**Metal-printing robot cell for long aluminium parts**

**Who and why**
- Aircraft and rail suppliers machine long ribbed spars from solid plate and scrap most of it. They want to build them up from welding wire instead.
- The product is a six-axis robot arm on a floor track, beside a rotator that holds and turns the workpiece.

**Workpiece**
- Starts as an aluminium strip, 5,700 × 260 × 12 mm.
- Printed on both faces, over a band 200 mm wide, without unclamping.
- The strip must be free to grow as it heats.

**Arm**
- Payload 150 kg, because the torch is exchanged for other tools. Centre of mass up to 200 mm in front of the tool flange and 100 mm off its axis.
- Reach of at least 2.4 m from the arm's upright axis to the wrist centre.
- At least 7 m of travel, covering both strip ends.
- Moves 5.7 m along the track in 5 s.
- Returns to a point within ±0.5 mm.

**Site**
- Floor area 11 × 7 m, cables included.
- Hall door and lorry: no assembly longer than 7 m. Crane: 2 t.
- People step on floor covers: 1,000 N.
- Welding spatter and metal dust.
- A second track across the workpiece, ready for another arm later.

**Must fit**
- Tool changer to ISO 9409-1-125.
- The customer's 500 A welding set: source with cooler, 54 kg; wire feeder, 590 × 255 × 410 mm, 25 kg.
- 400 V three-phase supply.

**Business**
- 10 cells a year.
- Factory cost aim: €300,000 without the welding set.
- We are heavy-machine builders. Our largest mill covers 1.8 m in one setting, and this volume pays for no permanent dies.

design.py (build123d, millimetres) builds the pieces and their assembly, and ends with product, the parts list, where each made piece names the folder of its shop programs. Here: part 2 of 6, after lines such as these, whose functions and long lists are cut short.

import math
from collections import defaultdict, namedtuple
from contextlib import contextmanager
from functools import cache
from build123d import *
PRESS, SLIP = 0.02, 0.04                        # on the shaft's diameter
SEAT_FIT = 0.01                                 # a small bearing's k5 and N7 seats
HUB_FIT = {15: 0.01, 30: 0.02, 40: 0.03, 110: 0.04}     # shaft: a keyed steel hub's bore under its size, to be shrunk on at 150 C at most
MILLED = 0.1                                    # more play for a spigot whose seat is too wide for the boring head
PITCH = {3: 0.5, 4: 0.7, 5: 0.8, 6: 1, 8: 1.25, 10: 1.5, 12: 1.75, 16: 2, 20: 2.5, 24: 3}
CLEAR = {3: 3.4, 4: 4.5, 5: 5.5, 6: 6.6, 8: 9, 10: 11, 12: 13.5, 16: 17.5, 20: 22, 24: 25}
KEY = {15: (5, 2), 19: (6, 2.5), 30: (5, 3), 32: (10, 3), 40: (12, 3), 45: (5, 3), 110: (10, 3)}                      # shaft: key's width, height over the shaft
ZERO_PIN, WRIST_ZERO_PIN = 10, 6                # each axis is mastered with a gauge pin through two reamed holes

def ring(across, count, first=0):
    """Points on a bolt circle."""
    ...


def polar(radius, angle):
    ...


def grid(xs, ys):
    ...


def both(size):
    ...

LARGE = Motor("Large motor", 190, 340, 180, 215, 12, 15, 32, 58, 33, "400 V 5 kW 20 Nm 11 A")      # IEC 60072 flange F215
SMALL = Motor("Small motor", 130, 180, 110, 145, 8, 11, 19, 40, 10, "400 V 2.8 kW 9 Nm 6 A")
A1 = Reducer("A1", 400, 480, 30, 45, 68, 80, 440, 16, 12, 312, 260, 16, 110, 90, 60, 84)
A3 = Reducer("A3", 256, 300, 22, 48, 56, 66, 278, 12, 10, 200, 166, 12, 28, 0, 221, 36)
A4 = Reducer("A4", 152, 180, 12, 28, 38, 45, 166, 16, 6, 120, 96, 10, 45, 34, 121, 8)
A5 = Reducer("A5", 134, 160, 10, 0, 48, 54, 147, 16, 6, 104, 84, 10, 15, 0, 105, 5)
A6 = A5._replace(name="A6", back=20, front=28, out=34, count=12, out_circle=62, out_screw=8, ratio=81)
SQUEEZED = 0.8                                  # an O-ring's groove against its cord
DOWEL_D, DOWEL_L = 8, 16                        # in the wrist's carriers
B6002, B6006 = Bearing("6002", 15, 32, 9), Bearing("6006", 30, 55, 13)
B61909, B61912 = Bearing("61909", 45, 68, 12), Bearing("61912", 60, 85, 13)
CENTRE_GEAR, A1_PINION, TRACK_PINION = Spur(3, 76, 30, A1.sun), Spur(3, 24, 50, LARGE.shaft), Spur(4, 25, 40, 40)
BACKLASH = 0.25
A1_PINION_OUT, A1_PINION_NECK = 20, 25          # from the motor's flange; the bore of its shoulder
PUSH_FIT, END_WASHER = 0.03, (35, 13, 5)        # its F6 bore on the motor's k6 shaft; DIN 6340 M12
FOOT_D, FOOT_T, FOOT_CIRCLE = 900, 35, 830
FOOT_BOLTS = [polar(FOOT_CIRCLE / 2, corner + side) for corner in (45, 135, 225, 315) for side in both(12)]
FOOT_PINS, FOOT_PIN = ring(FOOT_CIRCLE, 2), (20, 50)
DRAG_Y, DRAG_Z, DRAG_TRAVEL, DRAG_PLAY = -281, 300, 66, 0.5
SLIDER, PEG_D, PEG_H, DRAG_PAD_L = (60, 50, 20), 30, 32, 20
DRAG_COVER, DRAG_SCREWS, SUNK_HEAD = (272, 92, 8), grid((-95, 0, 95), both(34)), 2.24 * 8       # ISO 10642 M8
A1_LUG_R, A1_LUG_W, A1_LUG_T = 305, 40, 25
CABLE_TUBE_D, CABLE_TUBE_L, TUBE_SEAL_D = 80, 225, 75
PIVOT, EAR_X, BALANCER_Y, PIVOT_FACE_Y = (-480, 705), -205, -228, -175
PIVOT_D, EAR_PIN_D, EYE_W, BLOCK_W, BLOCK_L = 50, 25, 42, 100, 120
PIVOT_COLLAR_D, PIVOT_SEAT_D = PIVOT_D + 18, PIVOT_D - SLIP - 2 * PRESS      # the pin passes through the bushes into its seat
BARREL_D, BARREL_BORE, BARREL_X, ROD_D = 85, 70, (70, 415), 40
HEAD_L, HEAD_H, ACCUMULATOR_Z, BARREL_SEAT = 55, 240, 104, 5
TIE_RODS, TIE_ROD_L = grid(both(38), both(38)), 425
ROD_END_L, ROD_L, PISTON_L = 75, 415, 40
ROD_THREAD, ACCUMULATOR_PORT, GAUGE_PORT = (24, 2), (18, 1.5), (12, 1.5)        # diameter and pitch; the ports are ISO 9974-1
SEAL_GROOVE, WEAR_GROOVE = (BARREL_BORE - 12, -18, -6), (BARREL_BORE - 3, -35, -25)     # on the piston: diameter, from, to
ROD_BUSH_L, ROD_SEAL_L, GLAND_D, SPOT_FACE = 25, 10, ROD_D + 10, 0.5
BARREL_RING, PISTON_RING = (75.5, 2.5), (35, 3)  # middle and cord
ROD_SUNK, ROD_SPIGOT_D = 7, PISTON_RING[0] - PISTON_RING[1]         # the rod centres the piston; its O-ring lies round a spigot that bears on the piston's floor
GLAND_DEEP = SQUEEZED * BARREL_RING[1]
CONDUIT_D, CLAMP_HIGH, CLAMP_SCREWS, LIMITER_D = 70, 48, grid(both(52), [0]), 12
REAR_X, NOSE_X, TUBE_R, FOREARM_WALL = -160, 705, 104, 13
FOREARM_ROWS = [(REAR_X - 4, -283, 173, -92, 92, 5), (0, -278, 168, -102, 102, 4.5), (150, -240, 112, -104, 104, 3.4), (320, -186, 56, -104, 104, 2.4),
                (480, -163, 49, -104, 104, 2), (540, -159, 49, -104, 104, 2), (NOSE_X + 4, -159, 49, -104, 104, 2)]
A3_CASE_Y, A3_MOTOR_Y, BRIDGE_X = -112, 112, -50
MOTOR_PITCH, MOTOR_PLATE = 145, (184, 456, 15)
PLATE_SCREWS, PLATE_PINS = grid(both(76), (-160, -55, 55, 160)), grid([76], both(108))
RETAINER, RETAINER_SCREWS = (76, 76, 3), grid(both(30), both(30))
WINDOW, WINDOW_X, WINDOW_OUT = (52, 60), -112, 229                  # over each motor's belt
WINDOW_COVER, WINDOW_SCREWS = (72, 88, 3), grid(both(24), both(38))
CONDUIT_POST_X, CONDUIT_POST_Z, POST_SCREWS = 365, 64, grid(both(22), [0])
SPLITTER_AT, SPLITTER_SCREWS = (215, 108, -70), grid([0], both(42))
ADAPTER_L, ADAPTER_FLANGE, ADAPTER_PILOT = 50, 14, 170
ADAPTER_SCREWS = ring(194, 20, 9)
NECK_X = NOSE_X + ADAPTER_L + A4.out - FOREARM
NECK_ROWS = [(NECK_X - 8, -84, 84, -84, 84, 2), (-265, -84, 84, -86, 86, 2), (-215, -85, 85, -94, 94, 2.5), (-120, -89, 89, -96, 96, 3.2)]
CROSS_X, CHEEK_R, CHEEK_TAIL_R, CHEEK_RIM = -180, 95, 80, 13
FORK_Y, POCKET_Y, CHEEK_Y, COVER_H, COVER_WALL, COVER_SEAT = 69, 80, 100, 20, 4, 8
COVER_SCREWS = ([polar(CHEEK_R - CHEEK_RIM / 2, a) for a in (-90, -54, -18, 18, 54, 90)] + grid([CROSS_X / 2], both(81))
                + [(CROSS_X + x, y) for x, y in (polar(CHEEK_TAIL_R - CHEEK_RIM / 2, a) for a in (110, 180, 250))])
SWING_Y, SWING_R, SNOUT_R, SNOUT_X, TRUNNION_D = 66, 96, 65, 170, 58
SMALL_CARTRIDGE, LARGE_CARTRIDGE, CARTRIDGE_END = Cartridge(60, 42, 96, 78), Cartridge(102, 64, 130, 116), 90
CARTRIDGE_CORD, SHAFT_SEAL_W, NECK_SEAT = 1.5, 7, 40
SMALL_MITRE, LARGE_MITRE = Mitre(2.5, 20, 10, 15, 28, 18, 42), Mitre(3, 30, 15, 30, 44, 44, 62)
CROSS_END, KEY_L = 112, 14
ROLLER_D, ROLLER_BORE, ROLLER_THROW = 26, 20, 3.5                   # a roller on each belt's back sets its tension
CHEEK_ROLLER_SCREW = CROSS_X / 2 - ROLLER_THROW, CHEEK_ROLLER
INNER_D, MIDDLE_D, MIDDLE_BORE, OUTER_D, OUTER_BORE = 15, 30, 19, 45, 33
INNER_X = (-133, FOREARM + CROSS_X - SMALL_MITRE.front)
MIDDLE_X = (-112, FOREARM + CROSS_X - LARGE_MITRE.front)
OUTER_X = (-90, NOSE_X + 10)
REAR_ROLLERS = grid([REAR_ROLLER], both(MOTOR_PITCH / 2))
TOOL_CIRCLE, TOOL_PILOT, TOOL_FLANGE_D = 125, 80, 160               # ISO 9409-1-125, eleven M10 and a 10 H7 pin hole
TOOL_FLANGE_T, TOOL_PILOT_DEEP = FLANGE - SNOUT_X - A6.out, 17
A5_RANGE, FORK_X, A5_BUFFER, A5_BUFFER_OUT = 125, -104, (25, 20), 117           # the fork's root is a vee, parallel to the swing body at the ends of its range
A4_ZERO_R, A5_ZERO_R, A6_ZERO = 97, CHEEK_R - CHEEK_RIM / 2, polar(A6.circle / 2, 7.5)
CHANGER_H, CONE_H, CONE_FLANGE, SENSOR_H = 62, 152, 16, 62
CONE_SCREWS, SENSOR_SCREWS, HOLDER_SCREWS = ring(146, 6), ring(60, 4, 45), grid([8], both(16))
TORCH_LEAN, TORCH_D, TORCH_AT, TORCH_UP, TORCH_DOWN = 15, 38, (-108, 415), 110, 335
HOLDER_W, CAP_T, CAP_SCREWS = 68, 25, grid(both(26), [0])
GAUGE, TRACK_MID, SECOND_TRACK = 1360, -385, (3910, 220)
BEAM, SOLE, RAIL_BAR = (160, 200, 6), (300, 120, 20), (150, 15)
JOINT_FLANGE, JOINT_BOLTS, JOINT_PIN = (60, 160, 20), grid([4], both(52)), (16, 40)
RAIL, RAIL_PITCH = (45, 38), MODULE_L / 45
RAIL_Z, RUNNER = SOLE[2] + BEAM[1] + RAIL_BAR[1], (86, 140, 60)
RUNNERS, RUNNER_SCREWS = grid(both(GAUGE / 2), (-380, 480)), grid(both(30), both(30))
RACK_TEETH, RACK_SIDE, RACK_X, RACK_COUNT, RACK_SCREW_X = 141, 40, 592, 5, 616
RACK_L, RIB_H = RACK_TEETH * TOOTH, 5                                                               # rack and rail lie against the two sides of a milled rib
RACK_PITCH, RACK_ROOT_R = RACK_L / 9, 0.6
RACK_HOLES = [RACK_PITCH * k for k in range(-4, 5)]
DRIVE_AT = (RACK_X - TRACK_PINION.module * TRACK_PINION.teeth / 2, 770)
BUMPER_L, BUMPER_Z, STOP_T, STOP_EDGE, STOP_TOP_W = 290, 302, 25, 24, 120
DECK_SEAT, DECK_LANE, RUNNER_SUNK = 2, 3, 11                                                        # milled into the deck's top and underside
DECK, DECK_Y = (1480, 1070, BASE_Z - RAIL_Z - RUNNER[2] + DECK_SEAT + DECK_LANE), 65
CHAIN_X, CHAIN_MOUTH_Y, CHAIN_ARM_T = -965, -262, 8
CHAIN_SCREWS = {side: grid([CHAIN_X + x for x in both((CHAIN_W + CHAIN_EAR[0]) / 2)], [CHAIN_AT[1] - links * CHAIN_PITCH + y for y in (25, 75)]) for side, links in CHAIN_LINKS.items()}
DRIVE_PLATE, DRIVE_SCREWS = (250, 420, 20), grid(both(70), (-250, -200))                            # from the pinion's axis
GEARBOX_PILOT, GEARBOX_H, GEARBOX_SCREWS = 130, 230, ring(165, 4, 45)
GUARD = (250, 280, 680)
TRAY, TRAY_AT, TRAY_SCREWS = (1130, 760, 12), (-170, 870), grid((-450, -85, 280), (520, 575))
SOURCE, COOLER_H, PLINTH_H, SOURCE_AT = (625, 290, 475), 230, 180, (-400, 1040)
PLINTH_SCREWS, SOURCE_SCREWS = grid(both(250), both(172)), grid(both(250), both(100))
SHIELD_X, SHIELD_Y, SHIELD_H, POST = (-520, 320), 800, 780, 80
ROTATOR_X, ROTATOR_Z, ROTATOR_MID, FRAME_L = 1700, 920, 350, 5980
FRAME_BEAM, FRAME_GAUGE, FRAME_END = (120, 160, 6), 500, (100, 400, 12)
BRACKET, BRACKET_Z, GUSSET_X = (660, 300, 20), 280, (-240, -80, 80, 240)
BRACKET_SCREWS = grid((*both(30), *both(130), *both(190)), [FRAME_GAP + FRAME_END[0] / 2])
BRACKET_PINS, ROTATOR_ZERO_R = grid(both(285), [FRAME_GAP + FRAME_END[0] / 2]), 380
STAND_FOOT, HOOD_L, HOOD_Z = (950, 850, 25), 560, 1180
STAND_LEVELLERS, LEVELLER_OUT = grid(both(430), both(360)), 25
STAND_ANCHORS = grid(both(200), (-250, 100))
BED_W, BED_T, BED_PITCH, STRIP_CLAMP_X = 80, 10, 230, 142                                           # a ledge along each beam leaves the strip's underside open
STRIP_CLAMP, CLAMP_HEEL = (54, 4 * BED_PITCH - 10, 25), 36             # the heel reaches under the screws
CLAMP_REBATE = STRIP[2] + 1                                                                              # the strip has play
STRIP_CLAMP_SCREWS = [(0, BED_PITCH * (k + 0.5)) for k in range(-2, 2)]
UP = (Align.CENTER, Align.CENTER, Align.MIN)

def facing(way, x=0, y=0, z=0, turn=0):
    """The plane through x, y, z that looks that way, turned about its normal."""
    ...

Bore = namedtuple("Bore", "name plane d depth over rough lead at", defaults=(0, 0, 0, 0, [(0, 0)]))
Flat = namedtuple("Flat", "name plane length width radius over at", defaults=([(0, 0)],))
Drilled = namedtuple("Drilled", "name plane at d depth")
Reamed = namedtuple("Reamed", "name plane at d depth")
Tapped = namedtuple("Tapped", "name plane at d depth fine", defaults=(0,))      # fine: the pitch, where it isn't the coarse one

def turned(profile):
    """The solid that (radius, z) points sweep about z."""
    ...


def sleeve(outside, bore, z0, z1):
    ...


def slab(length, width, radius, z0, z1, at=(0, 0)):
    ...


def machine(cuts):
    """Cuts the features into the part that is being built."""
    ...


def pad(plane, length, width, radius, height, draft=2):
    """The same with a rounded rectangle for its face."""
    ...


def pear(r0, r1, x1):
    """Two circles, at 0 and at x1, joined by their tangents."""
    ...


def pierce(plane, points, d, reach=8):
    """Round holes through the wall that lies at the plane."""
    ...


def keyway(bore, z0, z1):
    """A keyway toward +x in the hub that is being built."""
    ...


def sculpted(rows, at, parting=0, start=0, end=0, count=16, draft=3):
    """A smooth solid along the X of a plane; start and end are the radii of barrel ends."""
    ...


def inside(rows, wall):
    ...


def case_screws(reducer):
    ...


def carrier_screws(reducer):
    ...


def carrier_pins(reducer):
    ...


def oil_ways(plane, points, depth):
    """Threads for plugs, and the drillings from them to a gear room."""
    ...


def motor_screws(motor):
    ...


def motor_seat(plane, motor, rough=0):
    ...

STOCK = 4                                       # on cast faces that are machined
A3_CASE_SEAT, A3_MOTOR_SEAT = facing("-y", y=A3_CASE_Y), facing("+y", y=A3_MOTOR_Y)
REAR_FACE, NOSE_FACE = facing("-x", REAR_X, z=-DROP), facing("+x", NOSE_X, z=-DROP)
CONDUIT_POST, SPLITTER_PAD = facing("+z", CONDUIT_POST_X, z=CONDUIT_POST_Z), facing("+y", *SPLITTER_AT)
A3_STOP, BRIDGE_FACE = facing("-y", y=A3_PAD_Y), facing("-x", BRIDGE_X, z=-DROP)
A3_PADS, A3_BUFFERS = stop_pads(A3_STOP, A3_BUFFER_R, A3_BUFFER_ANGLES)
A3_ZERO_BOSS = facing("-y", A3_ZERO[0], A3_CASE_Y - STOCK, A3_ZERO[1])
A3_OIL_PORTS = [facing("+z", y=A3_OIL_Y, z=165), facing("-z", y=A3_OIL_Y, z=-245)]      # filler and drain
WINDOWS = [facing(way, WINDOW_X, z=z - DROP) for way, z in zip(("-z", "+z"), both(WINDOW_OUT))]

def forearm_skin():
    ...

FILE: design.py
@cache
def forearm_cores():
    """The hollow, open at both ends and at the belt windows, with a bridge for the shafts' bearing and a stem for the oil ways; the A3 reducer's pocket; the conduit post's face."""
    rows = inside([(REAR_X + 22, *FOREARM_ROWS[0][1:]), *FOREARM_ROWS[1:-1], (NOSE_X - 30, *FOREARM_ROWS[-1][1:])], FOREARM_WALL)
    with BuildPart() as hollow:
        add(sculpted(rows, Plane.XZ, count=20))
        with BuildSketch(REAR_FACE.offset(40)):
            RectangleRounded(116, 396, 45)
        extrude(amount=-70)
        add(A3_CASE_SEAT * sleeve(A3.rim - 2, 0, -A3.back - 16, 0), mode=Mode.SUBTRACT)
        add(A3_MOTOR_SEAT * sleeve(244, 0, -36, 0), mode=Mode.SUBTRACT)
        with BuildSketch(Plane.XZ):
            Circle(38)
            with Locations((BRIDGE_X - STOCK + 30, -31)):
                RectangleRounded(60, 146, 10)
        extrude(amount=100, both=True, mode=Mode.SUBTRACT)
        add(A3_OIL_PORTS[0] * sleeve(22, 0, -440, 0), mode=Mode.SUBTRACT)
        add([window * part for window in WINDOWS for part in (slab(*WINDOW, 8, -26, 5), slab(WINDOW_COVER[0] + 16, WINDOW_COVER[1] + 14, 8, 0, 20))])
        add(NOSE_FACE * sleeve(ADAPTER_PILOT - 2 * STOCK, 0, -40, 10))
        add([NOSE_FACE * sleeve(2 * TUBE_R + 30, 0, STOCK - 1, 50), REAR_FACE * slab(220, 490, 40, STOCK - 1, 50)])
        add(REAR_FACE * sleeve(OUTER_D + 9, 0, -220, 0))
    return [hollow.part, A3_CASE_SEAT * sleeve(A3.case - 2 * STOCK, 0, -A3.back - 4, 40) + A3_CASE_SEAT * sleeve(40, 0, -A3_MOTOR_Y + A3_CASE_Y + 30, 0), CONDUIT_POST * slab(100, 60, 10, 0, 20)]


FOREARM_CUTS = [
    Bore("A3 reducer face", A3_CASE_SEAT, A3.rim + 12, over=STOCK + 2, rough=A3.case - 20),
    Bore("A3 reducer seat", A3_CASE_SEAT, A3.case + MILLED, A3.back + 2, rough=A3.case - 10, lead=1),
    Tapped("A3 reducer screws", A3_CASE_SEAT, case_screws(A3), A3.screw, 31),
    *[Tapped("buffer screws", seat, [(0, 0)], 10, 23) for seat in A3_BUFFERS],
    Bore("oil pockets", A3_CASE_SEAT.offset(-A3.back - 2), 30, 6.5, at=grid([0], both(A3.case / 2 - 18))),
    Drilled("way to the drain plug", A3_OIL_PORTS[1].offset(30), [(0, 0)], 11, 30),
    *[cut for port in A3_OIL_PORTS for cut in oil_ways(port, [(0, 0)], abs(port.origin.Z) - A3.case / 2 + 12)],
    Reamed("zero hole", A3_ZERO_BOSS, [(0, 0)], ZERO_PIN, 14),
    *[Tapped("window screws", window, WINDOW_SCREWS, 5, 11) for window in WINDOWS],
    Bore("input's way", A3_CASE_SEAT.offset(-A3.back - 4), 48, 62),
    Bore("A3 motor face", A3_MOTOR_SEAT, 262, over=STOCK + 2),
    Bore("input's way", A3_MOTOR_SEAT, 48, A3_MOTOR_Y),
    *motor_seat(A3_MOTOR_SEAT, LARGE, 46),
    Flat("splitter pad", SPLITTER_PAD, 70, 126, 10, STOCK + 1),
    Tapped("splitter screws", SPLITTER_PAD, SPLITTER_SCREWS, 6, 26),
    Flat("rear face", REAR_FACE, 210, 480, 10, 8),
    Tapped("motor plate screws", REAR_FACE, PLATE_SCREWS, 8, 17),
    Reamed("motor plate pins", REAR_FACE, PLATE_PINS, DOWEL_D, 11),
    Flat("bridge face", BRIDGE_FACE, RETAINER[0] + 6, RETAINER[1] + 6, 10, STOCK + 1),
    Tapped("retainer screws", BRIDGE_FACE, RETAINER_SCREWS, 5, 15),
    Bore("shaft bearing seat", BRIDGE_FACE, B61909.outside, B61909.width, rough=OUTER_D),
    Bore("nose face", NOSE_FACE, 2 * TUBE_R + 12, over=8, rough=ADAPTER_PILOT - 20),
    Bore("wrist pilot", NOSE_FACE, ADAPTER_PILOT, 10, rough=ADAPTER_PILOT - 10, lead=1),
    Tapped("wrist screws", NOSE_FACE, ADAPTER_SCREWS, 6, 19),
    Tapped("conduit post screws", CONDUIT_POST, POST_SCREWS, 8, 16)]


@cache
def make_forearm():
    with BuildPart() as forearm:
        add(forearm_skin())
        for core in forearm_cores():
            add(core, mode=Mode.SUBTRACT)
        machine(FOREARM_CUTS)
    return forearm.part


NECK_FACE = facing("-x", NECK_X - STOCK)
CHEEKS = [facing("-y", y=-CHEEK_Y), facing("+y", y=CHEEK_Y)]
NEAR_FLOOR, FAR_FLOOR = facing("-y", y=-POCKET_Y), facing("+y", y=POCKET_Y)
# Both bevel gear rooms are sealed, and half filled with gear oil ISO VG 150
WRIST_OIL_PORTS = [facing(way, CROSS_X - 35).offset(89) for way in ("+z", "-z")]
SWING_OIL_PORTS = [facing(way, -14, 12).offset(98) for way in ("+z", "-z")]
A5_BUFFERS = [Plane(Pos(FORK_X, 20, 0) * Rot(turn, A5_RANGE, 0) * Pos(A5_BUFFER_OUT - polar(FORK_X, A5_RANGE)[0], 0, 0)) for turn in (0, 180)]


def cartridge_screws(cartridge, x=0):
    return [(x + u, v) for u, v in ring(cartridge.circle, 4, 45)]


def cartridge_gland(plane, cartridge, x=0):
    return Bore("O-ring's room", plane, cartridge.nose + 2.8 * CARTRIDGE_CORD, SQUEEZED * CARTRIDGE_CORD, rough=cartridge.nose - 2, at=[(x, 0)])


@cache
def wrist_skin():
    with BuildPart() as skin:
        for cheek in CHEEKS:
            with BuildSketch(cheek.offset(-CHEEK_Y)):
                add(pear(CHEEK_R + 2.5, CHEEK_TAIL_R + 2.5, CROSS_X))
            with BuildSketch(cheek.offset(STOCK)):
                add(pear(CHEEK_R, CHEEK_TAIL_R, CROSS_X))
            loft(ruled=True)
        add(sculpted(NECK_ROWS, Plane.XZ, count=10))
        for way in ("-y", "+y"):
            add(pad(facing(way, NECK_X + 12, z=A4_ZERO_R - 7).offset(8), 18, 30, 4, 8))
    return skin.part


@cache
def wrist_cores():
    """The fork's gap, the bevel gears' room and the belt pocket of each cheek."""
    with BuildPart() as gap:
        with BuildSketch(Plane.XZ) as outline:
            Polygon((130, -130), (130, 130), (-195, 130), (FORK_X, 0), (-195, -130), align=None)
            fillet(outline.vertices().filter_by(lambda v: abs(v.Y) < 1), 30)
        extrude(amount=FORK_Y, both=True)
    neck = CROSS_X - NECK_X + STOCK + 3
    room = facing("-x", CROSS_X) * turned([(0, 0), (46, 0), (52, 20), (52, 50), (46, 56), (25, 56), (25, 100), (22, 103), (22, neck), (100, neck), (100, neck + 35), (0, neck + 35)])
    pockets = []
    for floor in (NEAR_FLOOR, FAR_FLOOR):
        with BuildPart() as pocket:
            with BuildSketch(floor.offset(3)):
                add(pear(CHEEK_R - CHEEK_RIM - 2, CHEEK_TAIL_R - CHEEK_RIM - 3, CROSS_X))
            extrude(amount=45)
        pockets.append(pocket.part)
    return [gap.part, room, *pockets]


WRIST_CUTS = [
    *[Drilled("tooling holes", floor.offset(3), grid((-112, -78), both(55)), 6.6, 15) for floor in (NEAR_FLOOR, FAR_FLOOR)],
    *[Flat("cheek face", cheek, 380, 210, 10, STOCK + 2, [(CROSS_X / 2 + 8, 0)]) for cheek in CHEEKS],
    *[Tapped("cover screws", cheek, COVER_SCREWS, 5, 10) for cheek in CHEEKS],
    Bore("A5 reducer face", NEAR_FLOOR, A5.rim + 4, over=CHEEK_Y - POCKET_Y),
    Bore("A5 reducer seat", NEAR_FLOOR, A5.case + MILLED, 12, lead=0.5),
    Bore("large cartridge face", NEAR_FLOOR, LARGE_CARTRIDGE.flange + 3, over=CHEEK_Y - POCKET_Y, at=[(CROSS_X, 0)]),
    Bore("large cartridge seat", NEAR_FLOOR, LARGE_CARTRIDGE.nose, POCKET_Y + 12, at=[(CROSS_X, 0)]),
    cartridge_gland(NEAR_FLOOR, LARGE_CARTRIDGE, CROSS_X),
    Tapped("A5 screws", NEAR_FLOOR, case_screws(A5) + cartridge_screws(LARGE_CARTRIDGE, CROSS_X), 6, 13),
    Bore("small cartridge face", FAR_FLOOR, SMALL_CARTRIDGE.flange + 4, over=STOCK, at=[(CROSS_X, 0)]),
    Bore("support bearing seat", FAR_FLOOR.offset(3), B61912.outside, 15, lead=0.5),
    Bore("small cartridge seat", FAR_FLOOR, SMALL_CARTRIDGE.nose, POCKET_Y - 10, at=[(CROSS_X, 0)]),
    cartridge_gland(FAR_FLOOR, SMALL_CARTRIDGE, CROSS_X),
    Tapped("A6 screws", FAR_FLOOR, cartridge_screws(SMALL_CARTRIDGE, CROSS_X), 6, 13),
    *[Bore("roller face", floor, ROLLER_BORE + 2 * ROLLER_THROW + 1, over=STOCK, at=[CHEEK_ROLLER_SCREW]) for floor in (NEAR_FLOOR, FAR_FLOOR)],
    *[Tapped("roller screw", floor, [CHEEK_ROLLER_SCREW], 6, 13) for floor in (NEAR_FLOOR, FAR_FLOOR)],
    Bore("neck face", NECK_FACE, 180, over=8, rough=36),
    Bore("A4 pilot", NECK_FACE, A4.carrier + MILLED, STOCK, rough=36, lead=0.5),
    Bore("shaft bearing seat", NECK_FACE.offset(-STOCK), B6006.outside, NECK_SEAT, rough=36, lead=0.5),
    Tapped("A4 screws", NECK_FACE.offset(-STOCK), carrier_screws(A4), A4.out_screw, 22),
    Reamed("A4 pins", NECK_FACE.offset(-STOCK), carrier_pins(A4), DOWEL_D, DOWEL_L / 2 + 1),
    Reamed("zero holes", CHEEKS[0], [(A5_ZERO_R, 0)], WRIST_ZERO_PIN, CHEEK_Y - FORK_Y + 1),
    Reamed("zero holes", facing("-x", NECK_X + 3, z=A4_ZERO_R), [(0, 0)], WRIST_ZERO_PIN, 20),
    *[Tapped("buffer screws", seat, [(0, 0)], 6, 7.5) for seat in A5_BUFFERS],
    *[cut for port in WRIST_OIL_PORTS for cut in oil_ways(port, [(0, 0)], 40)]]


@cache
def make_wrist_housing():
    with BuildPart() as housing:
        add(wrist_skin())
        for core in wrist_cores():
            add(core, mode=Mode.SUBTRACT)
        machine(WRIST_CUTS)
    return housing.part


SNOUT_FACE, SWING_NEAR, SWING_FAR = facing("+x", SNOUT_X), facing("-y", y=-SWING_Y), facing("+y", y=SWING_Y)
A5_CASE_Y = -POCKET_Y - A5.flange
A5_FACE = facing("-y", y=A5_CASE_Y + A5.out)


@cache
def swing_skin():
    half = [(SWING_R - 3, SWING_Y - 8), (SWING_R - 5, SWING_Y - 3), (SWING_R - 11, SWING_Y), (0, SWING_Y)]
    with BuildPart() as skin:
        add(Plane.XZ * turned([(r, -y) for r, y in half[::-1]] + [(SWING_R, 0)] + half))
        add(facing("+x") * turned([(0, 30), (SNOUT_R - 6, 30), (SNOUT_R, 130), (A6.rim / 2 + 1, 146), (A6.rim / 2 + 1, SNOUT_X + 3), (0, SNOUT_X + 3)]))
    return skin.part


@cache
def swing_core():
    with BuildPart() as core:
        add(facing("+x") * turned([(0, 0), (26, 0), (26, POCKET_Y + 3), (47, POCKET_Y + 3), (47, SNOUT_X + 3), (95, SNOUT_X + 3), (95, SNOUT_X + 35), (0, SNOUT_X + 35)]))
        add(facing("+y", -9) * slab(94, 128, 46, -10, 40))
        add(Plane.XZ * turned([(0, -SWING_Y - 25), (26.5, -SWING_Y - 25), (26.5, 44), (66, 44), (66, SWING_Y + 25), (0, SWING_Y + 25)]))
    return core.part


SWING_CUTS = [
    Drilled("tooling holes", SWING_NEAR, [polar(78, angle) for angle in (70, 135, 225, 290)], 10, 2 * SWING_Y + 1),
    Bore("reducer's room", SWING_NEAR, A5.case + 6, 26, rough=50),
    Bore("A5 pilot", A5_FACE.offset(4), A5.carrier + MILLED, 4, rough=50, lead=0.5),
    Tapped("A5 screws", A5_FACE, carrier_screws(A5), A5.out_screw, 17.5),
    Reamed("A5 pins", A5_FACE, carrier_pins(A5), DOWEL_D, DOWEL_L / 2 + 1),
    Bore("spot face", facing("-y", A5_ZERO_R, -SWING_Y), 24, 5),
    Reamed("A5 zero hole", SWING_NEAR, [(A5_ZERO_R, 0)], WRIST_ZERO_PIN, 11),
    Reamed("A6 zero hole", SNOUT_FACE, [A6_ZERO], WRIST_ZERO_PIN, 38),
    *[cut for port in SWING_OIL_PORTS for cut in oil_ways(port, [(0, 0)], 38)],
    Bore("trunnion seat", SWING_FAR, TRUNNION_D, 30, rough=48, lead=0.5),
    Bore("snout face", SNOUT_FACE, A6.rim + 14, over=7, rough=84),
    Bore("A6 reducer seat", SNOUT_FACE, A6.case + MILLED, A6.back + 2, rough=84, lead=0.5),
    Bore("cartridge face", SNOUT_FACE, SMALL_CARTRIDGE.flange + 4, SNOUT_X - POCKET_Y, rough=46),
    Bore("cartridge seat", facing("+x", POCKET_Y), SMALL_CARTRIDGE.nose, 62, rough=46),
    cartridge_gland(facing("+x", POCKET_Y), SMALL_CARTRIDGE),
    Tapped("cartridge screws", facing("+x", POCKET_Y), cartridge_screws(SMALL_CARTRIDGE), 6, 12),
    Tapped("A6 screws", SNOUT_FACE, case_screws(A6), A6.screw, 12)]


@cache
def make_swing_body():
    with BuildPart() as swing:
        add(swing_skin())
        add(swing_core(), mode=Mode.SUBTRACT)
        machine(SWING_CUTS)
    return swing.part


COVER_FACE = facing("-z")
COVER_CUTS = [
    Flat("joint face", COVER_FACE, 380, 210, 10, STOCK + 1, [(CROSS_X / 2 + 8, 0)]),
    Drilled("screws", COVER_FACE, COVER_SCREWS, CLEAR[5], COVER_SEAT + 2),
    Bore("screw seats", facing("+z", z=COVER_SEAT), 10, over=COVER_H - COVER_SEAT, at=COVER_SCREWS)]


def cover_shape(rows):
    """rows: a height, and how far inside the cheek's outline it lies there."""
    with BuildPart() as shape:
        for z, less in rows:
            with BuildSketch(Plane.XY.offset(z)):
                add(pear(CHEEK_R - less, CHEEK_TAIL_R - less, CROSS_X))
        loft(ruled=True)
    return shape.part


def cover_skin():
    return cover_shape([(-3, 0), (13, 0.4), (17, 5.5), (19, 11), (COVER_H, 20)])


def cover_core():
    return cover_shape([(-20, CHEEK_RIM + 1), (-3, CHEEK_RIM), (COVER_H - COVER_WALL - 3, CHEEK_RIM + 1), (COVER_H - COVER_WALL, CHEEK_RIM + 5)])


@cache
def make_wrist_cover():
    with BuildPart() as cover:
        add(cover_skin())
        add(cover_core(), mode=Mode.SUBTRACT)
        machine(COVER_CUTS)
    return cover.part


# ================================================================ turned pieces; a profile is (diameter, z) with z rising
Round = namedtuple("Round", "outer inner cuts grooves", defaults=((), (), ()))
LEAD_IN = 0.5


def stepped(start, *steps):
    """A profile from (diameter, where it ends)."""
    return [point for (d, z), (_, before) in zip(steps, [(0, start), *steps]) for point in ((d, before), (d, z))]


def led_in(profile, side):
    """The profile with a chamfer at each end; side is 1 for a bore."""
    (d0, z0), (d1, z1) = profile[0], profile[-1]
    return [(d0 + 2 * side * LEAD_IN, z0), (d0, z0 + LEAD_IN), *profile[1:-1], (d1, z1 - LEAD_IN), (d1 + 2 * side * LEAD_IN, z1)]


def lathed(shape):
    outer = led_in(shape.outer, -1)
    inner = led_in(shape.inner, 1) if shape.inner else [(0, outer[0][1]), (0, outer[-1][1])]
    with BuildPart() as piece:
        add(turned([(d / 2, z) for d, z in outer + inner[::-1]]))
        for d, z0, z1 in shape.grooves:
            add(sleeve(2 * d, d, z0, z1), mode=Mode.SUBTRACT)
        machine(shape.cuts)
    return piece.part


def keyseats(d, *places):
    width, high = KEY[d]
    return [Flat("keyseat", facing("+x", d / 2 + high - width, turn=90), KEY_L, width, width / 2, width, [(z, 0) for z in places])]


def cartridge_shape(size, play):
    seat = B6002.outside
    return Round(stepped(size.start, (size.nose - play, POCKET_Y), (size.flange, CARTRIDGE_END)),
                 stepped(size.start, (seat, size.start + B6002.width), (seat - 4, CARTRIDGE_END - B6002.width), (seat, CARTRIDGE_END)),
                 [Drilled("screws", facing("+z", z=CARTRIDGE_END), cartridge_screws(size), CLEAR[6], 12)])


PULLEY_KEY, KEY_IN = CROSS_END - 9, 9           # a key's middle; its distance from a shaft's end
WRIST_ADAPTER = Round(stepped(-8, (ADAPTER_PILOT - SLIP - MILLED, 0), (2 * TUBE_R, ADAPTER_FLANGE), (A4.rim, ADAPTER_L)), stepped(-8, (136, ADAPTER_L - A4.back - 2), (A4.case + SLIP, ADAPTER_L)),
                      [Drilled("forearm screws", facing("-z"), ADAPTER_SCREWS, CLEAR[6], ADAPTER_FLANGE + 2),
                       Tapped("A4 reducer screws", facing("+z", z=ADAPTER_L), case_screws(A4), A4.screw, 11),
                       Reamed("zero hole", facing("-z", y=A4_ZERO_R), [(0, 0)], WRIST_ZERO_PIN, ADAPTER_FLANGE + 2)])
SMALL_BEARING_CARTRIDGE, LARGE_BEARING_CARTRIDGE = cartridge_shape(SMALL_CARTRIDGE, 2 * SLIP), cartridge_shape(LARGE_CARTRIDGE, SLIP + MILLED)
TRUNNION = Round(stepped(SMALL_CARTRIDGE.start, (TRUNNION_D + 2 * PRESS, SWING_Y + 1), (B61912.bore + SEAT_FIT, FORK_Y + B61912.width), (B61912.bore + 7, CARTRIDGE_END)), SMALL_BEARING_CARTRIDGE.inner)
A6_CROSS_SHAFT = Round(stepped(SMALL_MITRE.front, (INNER_D + SEAT_FIT, CROSS_END)), cuts=keyseats(INNER_D, SMALL_MITRE.front + KEY_IN, PULLEY_KEY))
A5_CROSS_SHAFT = Round(stepped(LARGE_MITRE.front, (MIDDLE_D + SEAT_FIT, LARGE_MITRE.back), (19, LARGE_CARTRIDGE.start), (INNER_D + SEAT_FIT, CROSS_END)),
                       cuts=keyseats(MIDDLE_D, LARGE_MITRE.front + KEY_IN) + keyseats(INNER_D, PULLEY_KEY))
NEEDLES = {INNER_D: (21, 14), MIDDLE_D: (37, 16)}                   # shaft: the needle bush's outside and width
INNER_SHAFT = Round(stepped(INNER_X[0], (INNER_D + SEAT_FIT, INNER_X[1])), cuts=keyseats(INNER_D, INNER_X[0] + KEY_IN, INNER_X[1] - KEY_IN))
MIDDLE_SHAFT = Round(stepped(MIDDLE_X[0], (MIDDLE_D + SEAT_FIT, MIDDLE_X[1])),
                     stepped(MIDDLE_X[0], (21, MIDDLE_X[0] + NEEDLES[INNER_D][1]), (MIDDLE_BORE, MIDDLE_X[1] - NEEDLES[INNER_D][1]), (21, MIDDLE_X[1])), keyseats(MIDDLE_D, MIDDLE_X[0] + KEY_IN, MIDDLE_X[1] - KEY_IN))

OUTER_HUB = OUTER_X[0] + NEEDLES[MIDDLE_D][1], BRIDGE_X - RETAINER[2] - 1        # the pulley and its key lie beyond the needle bush
OUTER_SHAFT = Round(stepped(OUTER_X[0], (OUTER_D + SEAT_FIT, OUTER_X[1])), stepped(OUTER_X[0], (37, OUTER_X[0] + 16), (OUTER_BORE, OUTER_X[1])),
                    keyseats(OUTER_D, OUTER_HUB[0] + KEY_IN, OUTER_X[1] - KEY_IN))
TOOL_HOLES = ring(TOOL_CIRCLE, 12)
TOOL_FLANGE_WEB = facing("+z", z=-TOOL_PILOT_DEEP)
TOOL_FLANGE = Round(stepped(-TOOL_FLANGE_T - 4, (TOOL_FLANGE_D, 0)), stepped(-TOOL_FLANGE_T - 4, (A6.carrier + SLIP, -TOOL_FLANGE_T), (40, -TOOL_PILOT_DEEP), (TOOL_PILOT, 0)),
                    [Drilled("screws", TOOL_FLANGE_WEB, carrier_screws(A6), CLEAR[8], 10), Reamed("carrier pin", TOOL_FLANGE_WEB, carrier_pins(A6), DOWEL_D, 10),
                     Tapped("tool screws", facing("+z"), TOOL_HOLES[1:], 10, 20), Reamed("pin hole", facing("+z"), TOOL_HOLES[:1], 10, 12),
                     Reamed("zero hole", facing("-z", z=-TOOL_FLANGE_T - 4, turn=-90), [(A6_ZERO[0], -A6_ZERO[1])], WRIST_ZERO_PIN, 12)])
# The large bevel gear's thrust goes through one spacer into the 6006, and through the other into the A4 reducer's carrier, which clamps it.
GEAR_SPACER_L, BEARING_SPACER_L = CROSS_X - LARGE_MITRE.back - NECK_X - NECK_SEAT, NECK_SEAT - B6006.width
GEAR_SPACER = Round(stepped(0, (36, GEAR_SPACER_L)), stepped(0, (MIDDLE_D + 0.1, GEAR_SPACER_L)))
BEARING_SPACER = Round(stepped(0, (B6006.outside - SLIP, BEARING_SPACER_L)), stepped(0, (47, BEARING_SPACER_L)))
TORCH_CONE = Round([(166, 0), (166, CONE_FLANGE), (122, CONE_FLANGE), (76, CONE_H - 4), (76, CONE_H)], [(90, 0), (90, 4), (25, 100), (25, CONE_H)],
                   [Drilled("changer screws", facing("-z"), CONE_SCREWS, CLEAR[8], CONE_FLANGE + 2), Tapped("sensor screws", facing("+z", z=CONE_H), SENSOR_SCREWS, 5, 14)])
CABLE_TUBE = Round(stepped(-CABLE_TUBE_L, (TUBE_SEAL_D - SLIP, -32), (CABLE_TUBE_D + 2 * PRESS, 0), (CABLE_TUBE_D + 12, 6)), stepped(-CABLE_TUBE_L, (65, 6)))
BALANCER_BARREL = Round(stepped(BARREL_X[0], (BARREL_D - SLIP - MILLED, BARREL_X[1])),
                        [(BARREL_BORE + 1.6, BARREL_X[0]), *stepped(BARREL_X[0] + 4, (BARREL_BORE, BARREL_X[1] - 4)), (BARREL_BORE + 1.6, BARREL_X[1])])
PISTON_ROD = Round(stepped(-ROD_SUNK, (ROD_SPIGOT_D, SQUEEZED * PISTON_RING[1] - ROD_SUNK), (ROD_D - SLIP, ROD_L)),
                   cuts=[Tapped("piston screw", facing("-z", z=-ROD_SUNK), [(0, 0)], 16, 30 + ROD_SUNK), Tapped("rod end", facing("+z", z=ROD_L), [(0, 0)], ROD_THREAD[0], 40, ROD_THREAD[1])])
PISTON = Round(stepped(-PISTON_L, (BARREL_BORE - 0.5, 0)), stepped(-PISTON_L, (26, -23), (CLEAR[16], -ROD_SUNK), (ROD_D, 0)), grooves=(SEAL_GROOVE, WEAR_GROOVE))
PIVOT_L = 2 * (PIVOT_FACE_Y - BALANCER_Y)
PIVOT_PIN = Round(stepped(-62, (PIVOT_D - SLIP, PIVOT_L), (PIVOT_COLLAR_D, PIVOT_L + 10)))
EAR_PIN = Round(stepped(-150, (EAR_PIN_D - SLIP, -70), (EAR_PIN_D + 2 * PRESS, 0), (38, 6)))      # pressed into the ear's outer cheek only
SADDLE_GAP = 44
SADDLE_SPACER = Round(stepped(0, (20, SADDLE_GAP)), stepped(0, (CLEAR[8], SADDLE_GAP)))


@cache
def make_wrist_adapter():
    return lathed(WRIST_ADAPTER)


@cache
def make_small_bearing_cartridge():
    return lathed(SMALL_BEARING_CARTRIDGE)


@cache
def make_large_bearing_cartridge():
    return lathed(LARGE_BEARING_CARTRIDGE)


@cache
def make_trunnion():
    return lathed(TRUNNION)


@cache
def make_a6_cross_shaft():
    return lathed(A6_CROSS_SHAFT)


@cache
def make_a5_cross_shaft():
    return lathed(A5_CROSS_SHAFT)


@cache
def make_inner_shaft():
    return lathed(INNER_SHAFT)


@cache
def make_middle_shaft():
    return lathed(MIDDLE_SHAFT)


@cache
def make_outer_shaft():
    return lathed(OUTER_SHAFT)


@cache
def make_tool_flange():
    return lathed(TOOL_FLANGE)


@cache
def make_gear_spacer():
    return lathed(GEAR_SPACER)


@cache
def make_bearing_spacer():
    return lathed(BEARING_SPACER)


@cache
def make_torch_cone():
    return lathed(TORCH_CONE)


@cache
def make_cable_tube():
    return lathed(CABLE_TUBE)


@cache
def make_balancer_barrel():
    return lathed(BALANCER_BARREL)


@cache
def make_piston_rod():
    return lathed(PISTON_ROD)


@cache
def make_piston():
    return lathed(PISTON)


@cache
def make_pivot_pin():
    return lathed(PIVOT_PIN)


@cache
def make_ear_pin():
    return lathed(EAR_PIN)


@cache
def make_saddle_spacer():
    return lathed(SADDLE_SPACER)


# ================================================================ gears
def gear_bore(gear):
    """Its steps as (diameter, where it ends). The A1 pinion has a shoulder for the motor shaft's end, and behind it a recess for the washer."""
    if gear is A1_PINION:
        return [(gear.bore + PUSH_FIT, LARGE.reach - A1_PINION_OUT), (A1_PINION_NECK, gear.width - END_WASHER[2]), (END_WASHER[0] + 0.5, gear.width)]
    return [(gear.bore - HUB_FIT[gear.bore], gear.width)]


def spur_gear(gear):
    """A tooth stands on +x, over the keyway."""
    pitch = gear.module * gear.teeth / 2
    base, root, tip = pitch * math.cos(math.radians(20)), pitch - 1.25 * gear.module, pitch + gear.module

    def involute(r):
        return math.sqrt(max(r / base, 1) ** 2 - 1) - math.acos(min(base / r, 1))

    def half(r):
        flare = min(0.09, 4.5 / gear.teeth) * max(gear.module - 1.2 * (r - root), 0) / root
        return math.degrees((math.pi * gear.module / 2 - BACKLASH) / (2 * pitch) + involute(pitch) - involute(r) + flare)

    radii = [root + (tip - root) * k / 6 for k in range(7)]
    with BuildPart() as wheel:
        with BuildSketch():
            with BuildLine():
                for k in range(gear.teeth):
                    at, step = 360 * k / gear.teeth, 360 / gear.teeth
                    for side in both(1):
                        Spline([polar(r, at + side * half(r)) for r in radii])
                    ThreePointArc(polar(tip, at - half(tip)), polar(tip, at), polar(tip, at + half(tip)))
                    ThreePointArc(polar(root, at + half(root)), polar(root, at + step / 2), polar(root, at + step - half(root)))
            make_face()
        extrude(amount=gear.width)
        add(turned([(0, 0), *[(d / 2, z) for d, z in led_in(stepped(0, *gear_bore(gear)), 1)], (0, gear.width)]), mode=Mode.SUBTRACT)
        keyway(gear.bore, 0, gear.width)
    return wheel.part


@cache
def make_centre_gear():
    return spur_gear(CENTRE_GEAR)


@cache
def make_a1_pinion():
    return spur_gear(A1_PINION)


@cache
def make_track_pinion():
    return spur_gear(TRACK_PINION)


RACK_CUTS = [Drilled("screws", facing("+z", RACK_SCREW_X - RACK_X, z=RACK_SIDE), grid([0], RACK_HOLES), CLEAR[10], RACK_SIDE + 2)]


@cache
def make_rack():
    """Its pitch line lies along y, and its teeth point to -x."""
    module = TRACK_PINION.module
    gap, slope, deep = math.pi * module / 4, math.tan(math.radians(20)), 1.25 * module
    with BuildPart() as rack:
        with BuildSketch() as outline:
            with Locations((RACK_SIDE / 2 - module, 0)):
                Rectangle(RACK_SIDE, RACK_L)
            with GridLocations(0, math.pi * module, 1, RACK_TEETH + 1):
                Polygon((-deep, -gap - deep * slope), (deep, -gap + deep * slope), (deep, gap - deep * slope), (-deep, gap + deep * slope), align=None, mode=Mode.SUBTRACT)
            fillet(outline.vertices().group_by(Axis.X)[1].sort_by(Axis.Y)[1:-1], RACK_ROOT_R)
        extrude(amount=RACK_SIDE)
        machine(RACK_CUTS)
    return rack.part


# ================================================================ milled and printed pieces
PIVOT_BLOCK_FACE = facing("+x", BARREL_X[0] + BARREL_SEAT)
PIVOT_BLOCK_CUTS = [*[Bore("bush seat", facing(way).offset(BLOCK_W / 2), PIVOT_D + 6, BLOCK_W / 2 + 1, lead=1) for way in ("-y", "+y")],
                    Bore("barrel seat", PIVOT_BLOCK_FACE, BARREL_D, BARREL_SEAT, lead=0.5), Tapped("tie rods", PIVOT_BLOCK_FACE, TIE_RODS, 12, 23),
                    Drilled("breather", PIVOT_BLOCK_FACE, [(0, 0)], 5, 26), Drilled("breather", facing("-y", BARREL_X[0] - 17, -BLOCK_W / 2), [(0, 0)], 5, BLOCK_W / 2 + 2)]


@cache
def make_pivot_block():
    with BuildPart() as block:
        with BuildSketch(PIVOT_BLOCK_FACE):
            RectangleRounded(BLOCK_W, BLOCK_W, 6)
        extrude(amount=-BLOCK_L)
        machine(PIVOT_BLOCK_CUTS)
    return block.part


HEAD_BACK, HEAD_FRONT, GALLERY_Z = facing("-z"), facing("+z", z=HEAD_L), 32
GALLERY_ENDS = [facing(way, y=y, z=GALLERY_Z) for way, y in zip(("-y", "+y"), both(HEAD_H / 2 - SPOT_FACE))]
BALANCER_HEAD_CUTS = [
    Bore("barrel seat", HEAD_BACK, BARREL_D, BARREL_SEAT, lead=0.5),
    Bore("O-ring's room", HEAD_BACK.offset(-BARREL_SEAT), sum(BARREL_RING) + 0.5, GLAND_DEEP),
    Bore("rod bush and seal seat", HEAD_BACK.offset(-BARREL_SEAT - GLAND_DEEP), GLAND_D, ROD_BUSH_L + ROD_SEAL_L, lead=1),
    Bore("rod's way", HEAD_BACK, ROD_D + 0.4, HEAD_L + 1),
    Drilled("tie rods", HEAD_BACK, TIE_RODS, CLEAR[12], HEAD_L + 0.5),
    Drilled("oil ports", HEAD_BACK, grid([0], both(31)), 6, GALLERY_Z + 5),
    Bore("port faces", HEAD_BACK, 30, SPOT_FACE, at=grid([0], both(ACCUMULATOR_Z))),
    Bore("wiper recess", HEAD_FRONT, GLAND_D, 5, rough=ROD_D, lead=0.5),
    *[Bore("port face", end.offset(SPOT_FACE), 22, SPOT_FACE) for end in GALLERY_ENDS]]
BALANCER_HEAD_HOLES = [
    Tapped("accumulators", HEAD_BACK.offset(-SPOT_FACE), grid([0], both(ACCUMULATOR_Z)), ACCUMULATOR_PORT[0], 15, ACCUMULATOR_PORT[1]),
    *[Tapped("gauge and valve", end, [(0, 0)], GAUGE_PORT[0], 13, GAUGE_PORT[1]) for end in GALLERY_ENDS],
    *[Drilled("oil gallery", end, [(0, 0)], 8, HEAD_H / 2 - 30) for end in GALLERY_ENDS],
    Drilled("accumulator ports", HEAD_BACK, grid([0], both(ACCUMULATOR_Z - 3)), 6, GALLERY_Z)]


@cache
def make_balancer_head():
    with BuildPart() as head:
        Box(BLOCK_W, HEAD_H, HEAD_L, align=UP)
        machine(BALANCER_HEAD_CUTS + BALANCER_HEAD_HOLES)
    return head.part


@cache
def make_stop_slider():
    with BuildPart() as slider:
        add(slab(*SLIDER[:2], 8, 0, SLIDER[2]))
        Cylinder(PEG_D / 2, SLIDER[2] + PEG_H, align=UP)
    return slider.part


A1_LUG_SCREWS = case_screws(A1)[:2] + case_screws(A1)[-2:]
STOP_LUG_CUTS = [Drilled("screws", facing("+z", z=A1_LUG_T), A1_LUG_SCREWS, CLEAR[A1.screw], A1_LUG_T + 1)]


@cache
def make_stop_lug():
    """An arc under the A1 reducer's flange, with a nose toward +x."""
    inner, outer = A1.case / 2 + 1, A1.rim / 2
    root = math.degrees(math.asin(A1_LUG_W / 2 / outer))
    with BuildPart() as lug:
        with BuildSketch() as outline:
            with BuildLine():
                CenterArc((0, 0), inner, -40, 80)
                for side in both(1):
                    Line(polar(inner, side * 40), polar(outer, side * 40))
                    CenterArc((0, 0), outer, side * root, side * (40 - root))
                Polyline(polar(outer, root), (A1_LUG_R, A1_LUG_W / 2), (A1_LUG_R, -A1_LUG_W / 2), polar(outer, -root))
            make_face()
            fillet(outline.vertices().filter_by(lambda v: abs(v.Y) < A1_LUG_W), 8)
        extrude(amount=A1_LUG_T, dir=(0, 0, 1))
        machine(STOP_LUG_CUTS)
    return lug.part


STRIP_CLAMP_CUTS = [Flat("rebate", facing("-z", -CLAMP_HEEL / 2 - 4, z=CLAMP_REBATE, turn=90), STRIP_CLAMP[1] + 24, STRIP_CLAMP[0] - CLAMP_HEEL + 8, 10, CLAMP_REBATE),
                    Drilled("screws", facing("+z", z=STRIP_CLAMP[2]), STRIP_CLAMP_SCREWS, CLEAR[10], STRIP_CLAMP[2] + 1)]


@cache
def make_strip_clamp():
    """Its heel, toward +x, stands on the bed and takes the screws; its toe keeps the strip's edge down with some play, and lets it grow."""
    with BuildPart() as clamp:
        Box(*STRIP_CLAMP, align=UP)
        machine(STRIP_CLAMP_CUTS)
    return clamp.part


TORCH_PLACE = Pos(TORCH_AT[0], 0, TORCH_AT[1]) * Rot(0, TORCH_LEAN, 0)
SENSOR_END = 2 * CHANGER_H + CONE_H + SENSOR_H
HOLDER_FOOT, HOLDER_FOOT_T, CAP_Z = Plane(TORCH_PLACE.inverse() * Pos(0, 0, SENSOR_END)), 14, 25
TORCH_HOLDER_CUTS = [Bore("torch seat", facing("+z", z=2 * CAP_Z), TORCH_D, 2 * CAP_Z + 12), Tapped("cap screws", facing("-x", 1, z=CAP_Z), CAP_SCREWS, 6, 16)]
TORCH_HOLDER_HOLES = [Drilled("sensor screws", HOLDER_FOOT.offset(HOLDER_FOOT_T), HOLDER_SCREWS, CLEAR[6], HOLDER_FOOT_T + 2)]
TORCH_CAP_CUTS = [Bore("torch seat", facing("+z", z=2 * CAP_Z), TORCH_D, 2 * CAP_Z + 1), Drilled("screws", facing("-x", -1 - CAP_T, z=CAP_Z), CAP_SCREWS, CLEAR[6], CAP_T + 1)]


@cache
def torch_holder_blank():
    foot = [HOLDER_FOOT.from_local_coords(p) for p in ((-28, 0, 0), (28, 0, 0), (28, 0, HOLDER_FOOT_T), (-28, 0, HOLDER_FOOT_T))]
    with BuildPart() as blank:
        with BuildSketch(Plane.XZ) as outline:
            Polygon((1, 2 * CAP_Z), (1, -10), (60, -10), *[(p.X, p.Z) for p in foot], (88, 2 * CAP_Z), align=None)
            fillet([outline.vertices().sort_by_distance(p)[0] for p in ((60, -10), (foot[3].X, foot[3].Z))], 11)
        extrude(amount=HOLDER_W / 2, both=True)
    return blank.part


@cache
def make_torch_holder():
    with BuildPart() as holder:
        add(torch_holder_blank())
        machine(TORCH_HOLDER_CUTS + TORCH_HOLDER_HOLES)
    return holder.part


@cache
def make_torch_cap():
    with BuildPart() as cap:
        with Locations((-1 - CAP_T / 2, 0, 0)):
            Box(CAP_T, HOLDER_W, 2 * CAP_Z, align=UP)
        machine(TORCH_CAP_CUTS)
    return cap.part


@cache
def make_conduit_clamp():
    """A collar on a foot; the conduit runs along y."""
    with BuildPart() as clamp:
        with BuildSketch(Plane.XZ) as outline:
            Rectangle(124, CLAMP_HIGH, align=(Align.CENTER, Align.MIN))
            with Locations((0, CLAMP_HIGH)):
                Circle(CONDUIT_D / 2 + 8)
                Circle(CONDUIT_D / 2 + 1, mode=Mode.SUBTRACT)
            fillet(outline.vertices().filter_by(lambda v: abs(v.X) > 60 and v.Y > 0), 4)
        extrude(amount=17, both=True)
        pierce(Plane.XY, CLAMP_SCREWS, LIMITER_D + 0.5, 60)
    return clamp.part


# ================================================================ plates
Plate = namedtuple("Plate", "length width thickness radius holes cuts", defaults=(0, (), ()))     # holes: (diameter, places), cut with the outline


def plate(size):
    with BuildPart() as piece:
        with BuildSketch():
            if size.radius:
                RectangleRounded(size.length, size.width, size.radius)
            else:
                Rectangle(size.length, size.width)
            for d, places in size.holes:
                with Locations(*places):
                    Circle(d / 2, mode=Mode.SUBTRACT)
        extrude(amount=size.thickness)
        machine(size.cuts)
    return piece.part


def moved(points, x=0, y=0):
    return [(u + x, v + y) for u, v in points]


def tapped_through(name, thickness, points, size):
    return Tapped(name, facing("+z", z=thickness), points, size, thickness + 2 * PITCH[size])


WRIST_MOTORS = grid([0], (-MOTOR_PITCH, 0, MOTOR_PITCH))
WRIST_MOTOR_PLATE = Plate(*MOTOR_PLATE, 50, [(SMALL.spigot - 4, WRIST_MOTORS)], [
    Bore("motor spigots", facing("+z", z=MOTOR_PLATE[2]), SMALL.spigot + MILLED, MOTOR_PLATE[2] + 0.5, rough=SMALL.spigot - 5, lead=0.5, at=WRIST_MOTORS),
    Flat("roller slots", facing("+z", 2, z=-0.5), 22, 6.5, 3, MOTOR_PLATE[2] + 0.5, REAR_ROLLERS),
    tapped_through("motor screws", MOTOR_PLATE[2], [p for at in WRIST_MOTORS for p in moved(motor_screws(SMALL), *at)], SMALL.screw),
    Drilled("forearm screws", facing("+z", z=MOTOR_PLATE[2]), PLATE_SCREWS, CLEAR[8], MOTOR_PLATE[2] + 1),
    Reamed("locating pins", facing("+z", z=MOTOR_PLATE[2]), PLATE_PINS, DOWEL_D, MOTOR_PLATE[2] + 1)])
BEARING_RETAINER = Plate(*RETAINER, 8, [(B61909.outside - 7, [(0, 0)]), (CLEAR[5], RETAINER_SCREWS)])
BELT_WINDOW_COVER = Plate(*WINDOW_COVER, 6, [(CLEAR[5], WINDOW_SCREWS)])
RUNNER_HOLES = [p for at in RUNNERS for p in moved(RUNNER_SCREWS, *at)]
CHAIN_ARM_SIZE, CHAIN_ARM_AT, CHAIN_ARM_SCREWS = (600, 320), (-780, -312), grid((200, 260), both(115))
DECK_TOP, DECK_OPENING = facing("+z", y=-DECK_Y, z=DECK[2] - DECK_SEAT), 520
DECK_TOOLING = [*grid(both(560), (-100, 100, 300, 450)), *grid(both(380), (-420, 420))]
TRACK_ZERO_X, LANE_W = (RACK_X + RACK_SIDE - TRACK_PINION.module + (GAUGE - RAIL[0]) / 2) / 2, 116
CARRIAGE_DECK = Plate(*DECK, 30, [(DECK_OPENING, [(0, -DECK_Y)])], [
    # The runner blocks on the rack's side lie against their lane's shoulder; the other two find their place on the rail.
    Flat("runner lanes", facing("-z", z=DECK_LANE, turn=90), DECK[1] + 24, LANE_W, 10, DECK_LANE, [(0, side * ((GAUGE - RUNNER[0] + LANE_W) / 2 - free)) for side, free in ((-1, 0), (1, 2))]),
    Bore("base's face", DECK_TOP, FOOT_D + 10, over=DECK_SEAT, rough=DECK_OPENING - 10),
    Flat("face for drive and tray", DECK_TOP, DECK[0] + 24, 126, 10, DECK_SEAT, [(0, DECK_Y + DECK[1] / 2 - 51)]),
    Flat("chain arm's face", DECK_TOP, 280, CHAIN_ARM_SIZE[1] + 20, 10, DECK_SEAT, [(126 - DECK[0] / 2, CHAIN_ARM_AT[1] - 4)]),
    Bore("runner screw seats", DECK_TOP, 18, RUNNER_SUNK, DECK_SEAT, at=RUNNER_HOLES),
    Drilled("tooling holes", DECK_TOP.offset(DECK_SEAT), DECK_TOOLING, 9, DECK[2] + 1), Drilled("runner screws", DECK_TOP.offset(DECK_SEAT), RUNNER_HOLES, CLEAR[10], DECK[2] + 1),
    Tapped("base bolts", DECK_TOP, FOOT_BOLTS, 24, DECK[2] + 6), Reamed("base pins", DECK_TOP, FOOT_PINS, FOOT_PIN[0], DECK[2] + 1),
    Reamed("zero hole", DECK_TOP.offset(DECK_SEAT), [(TRACK_ZERO_X, 0)], ZERO_PIN, DECK[2] + 1),
    Tapped("drive, tray and chain arm", DECK_TOP, moved(DRIVE_SCREWS, *DRIVE_AT) + TRAY_SCREWS + moved(CHAIN_ARM_SCREWS, *CHAIN_ARM_AT), 12, DECK[2] + 4)])
CABLE_BLOCK_H, CABLE_BLOCK_Y, CABLE_BLOCK_SCREWS = 35, -60, grid([0], both(86))
CHAIN_ARM = Plate(*CHAIN_ARM_SIZE, CHAIN_ARM_T, 10, [(CLEAR[12], CHAIN_ARM_SCREWS)], [
    tapped_through("cable block and chain", CHAIN_ARM_T, moved(CABLE_BLOCK_SCREWS, y=CABLE_BLOCK_Y) + moved(CHAIN_SCREWS[1], -CHAIN_ARM_AT[0], -CHAIN_ARM_AT[1]), 6)])
DRIVE_OFFSET, GUARD_SCREWS = (DRIVE_PLATE[1] - GUARD[1]) / 2, both(100)
TRACK_DRIVE_PLATE = Plate(*DRIVE_PLATE, 0, [(GEARBOX_PILOT - 4, [(0, DRIVE_OFFSET)])], [
    Bore("gearbox pilot", facing("+z", z=DRIVE_PLATE[2]), GEARBOX_PILOT + MILLED, DRIVE_PLATE[2] + 0.5, rough=GEARBOX_PILOT - 5, lead=1, at=[(0, DRIVE_OFFSET)]),
    *[Drilled("screws", facing("+z", y=DRIVE_OFFSET, z=DRIVE_PLATE[2]), places, CLEAR[d], DRIVE_PLATE[2] + 1) for d, places in ((12, DRIVE_SCREWS), (10, GEARBOX_SCREWS))],
    *[Tapped("guard screws", facing(way, x, DRIVE_OFFSET, DRIVE_PLATE[2] / 2), grid(GUARD_SCREWS, [0]), 6, 13) for way, x in zip(("-x", "+x"), both(DRIVE_PLATE[0] / 2))]])
GUARD_T = 2
GUARD_ROOF = Plate(GUARD[0] + 8, GUARD[1] + 12, GUARD_T, 4)
SHIELD_MID, SHIELD_SCREWS = sum(SHIELD_X) / 2, [180 * k for k in range(-2, 3)]
POST_AT, POST_SCREWS_Z = (SHIELD_X[1] - POST / 2, SHIELD_Y - POST / 2), (120, 680)
POST_FOOT = grid(both(32), both(32))
EQUIPMENT_TRAY = Plate(*TRAY, 20, [(CLEAR[12], moved(TRAY_SCREWS, -TRAY_AT[0], -TRAY_AT[1]))], [
    tapped_through("plinth and shield", TRAY[2], moved(moved(PLINTH_SCREWS, *SOURCE_AT) + moved(grid(SHIELD_SCREWS, [24]), SHIELD_MID, SHIELD_Y), -TRAY_AT[0], -TRAY_AT[1]), 8),
    Drilled("post", facing("+z", -TRAY_AT[0], -TRAY_AT[1], TRAY[2]), moved(POST_FOOT, *POST_AT), CLEAR[6], TRAY[2] + 1)])
CONDUIT_REACH, CONDUIT_SKEW = 290, 35
CONDUIT_CLAMP_AT = Pos(CONDUIT_REACH, 0, 8) * Rot(0, 0, CONDUIT_SKEW)
CONDUIT_BRACKET = Plate(CONDUIT_REACH + 90, 100, 8, 15, [(CLEAR[8], moved([(y, x) for x, y in POST_SCREWS] + moved([polar(x, CONDUIT_SKEW) for x, _ in CLAMP_SCREWS], CONDUIT_REACH), -CONDUIT_REACH / 2 - 20))])
LEVELLER_X, ANCHOR_X = 118, 60
SOLE_PLATE = Plate(*SOLE, 8, [(CLEAR[16], [(ANCHOR_X, 0)])], [tapped_through("levelling screw", SOLE[2], [(LEVELLER_X, 0)], 16)])
STOP_H = BUMPER_Z + STOP_EDGE - SOLE[2]
END_STOP_CUTS = [tapped_through("bumper", STOP_T, [(0, STOP_H / 2 - STOP_EDGE)], 16)]
JOINT_PLATE = Plate(*JOINT_FLANGE, cuts=[Drilled("bolts", facing("+z", z=JOINT_FLANGE[2]), JOINT_BOLTS, CLEAR[16], JOINT_FLANGE[2] + 1),
                                         Reamed("pin", facing("+z", z=JOINT_FLANGE[2]), [(0, 0)], JOINT_PIN[0], JOINT_FLANGE[2] + 1)])
FOOT_Y, DISC_PILOT = 72 - STAND_FOOT[1] / 2, 4
STAND_FOOT_PLATE = Plate(*STAND_FOOT, 10, [(CLEAR[20], STAND_ANCHORS)], [tapped_through("levelling screws", STAND_FOOT[2], STAND_LEVELLERS, 16)])
BED_X = (FRAME_GAUGE - FRAME_BEAM[0] - BED_W) / 2
ROTATOR_BED = Plate(BED_W, FRAME_L / 2, BED_T, cuts=[tapped_through("clamp screws", BED_T, [(STRIP_CLAMP_X - BED_X, BED_PITCH * k) for k in range(-6, 7)], 10)])
BRACKET_SHELF = Plate(*BRACKET, 0, [(CLEAR[20], grid(both(280), [90]))],
                      [Drilled("frame screws", facing("+z", y=-BRACKET[1] / 2, z=BRACKET[2]), BRACKET_SCREWS, CLEAR[12], BRACKET[2] + 1),
                       Reamed("frame pins", facing("+z", y=-BRACKET[1] / 2, z=BRACKET[2]), BRACKET_PINS, 12, BRACKET[2] + 1)])


@cache
def make_conduit_bracket():
    return plate(CONDUIT_BRACKET)


@cache
def make_wrist_motor_plate():
    return plate(WRIST_MOTOR_PLATE)


@cache
def make_carriage_deck():
    return plate(CARRIAGE_DECK)


@cache
def make_chain_arm():
    return plate(CHAIN_ARM)


@cache
def make_track_drive_plate():
    return plate(TRACK_DRIVE_PLATE)


@cache
def make_guard_roof():
    return plate(GUARD_ROOF)


@cache
def make_equipment_tray():
    return plate(EQUIPMENT_TRAY)


@cache
def make_sole_plate():
    return plate(SOLE_PLATE)


@cache
def make_end_stop():
    """Narrower above the beam, where the track's gearbox passes while the buffers stroke."""
    side = [(BEAM[0] / 2, -STOP_H / 2), (BEAM[0] / 2, BEAM[1] - STOP_H / 2), (STOP_TOP_W / 2, BEAM[1] + 40 - STOP_H / 2), (STOP_TOP_W / 2, STOP_H / 2)]
    with BuildPart() as stop:
        with BuildSketch() as outline:
            Polygon(*side, *[(-x, y) for x, y in side[::-1]], align=None)
            fillet(outline.vertices(), 8)
        extrude(amount=STOP_T)
        machine(END_STOP_CUTS)
    return stop.part


@cache
def make_joint_flange():
    return plate(JOINT_PLATE)


@cache
def make_bearing_retainer():
    return plate(BEARING_RETAINER)


@cache
def make_belt_window_cover():
    return plate(BELT_WINDOW_COVER)


@cache
def make_stop_cover():
    with BuildPart() as cover:
        add(plate(Plate(*DRAG_COVER, 30, [(CLEAR[8], DRAG_SCREWS)])))
        with BuildSketch():
            SlotOverall(2 * DRAG_TRAVEL + PEG_D + 24, PEG_D + 2)
        extrude(amount=DRAG_COVER[2], mode=Mode.SUBTRACT)
        with Locations(Plane.XY.offset(DRAG_COVER[2])), Locations(*DRAG_SCREWS):
            CounterSinkHole(CLEAR[8] / 2, SUNK_HEAD / 2, DRAG_COVER[2], 90)
    return cover.part


@cache
def make_stand_foot_plate():
    return plate(STAND_FOOT_PLATE)


@cache
def make_rotator_bed():
    return plate(ROTATOR_BED)


@cache
def make_bracket_shelf():
    return plate(BRACKET_SHELF)
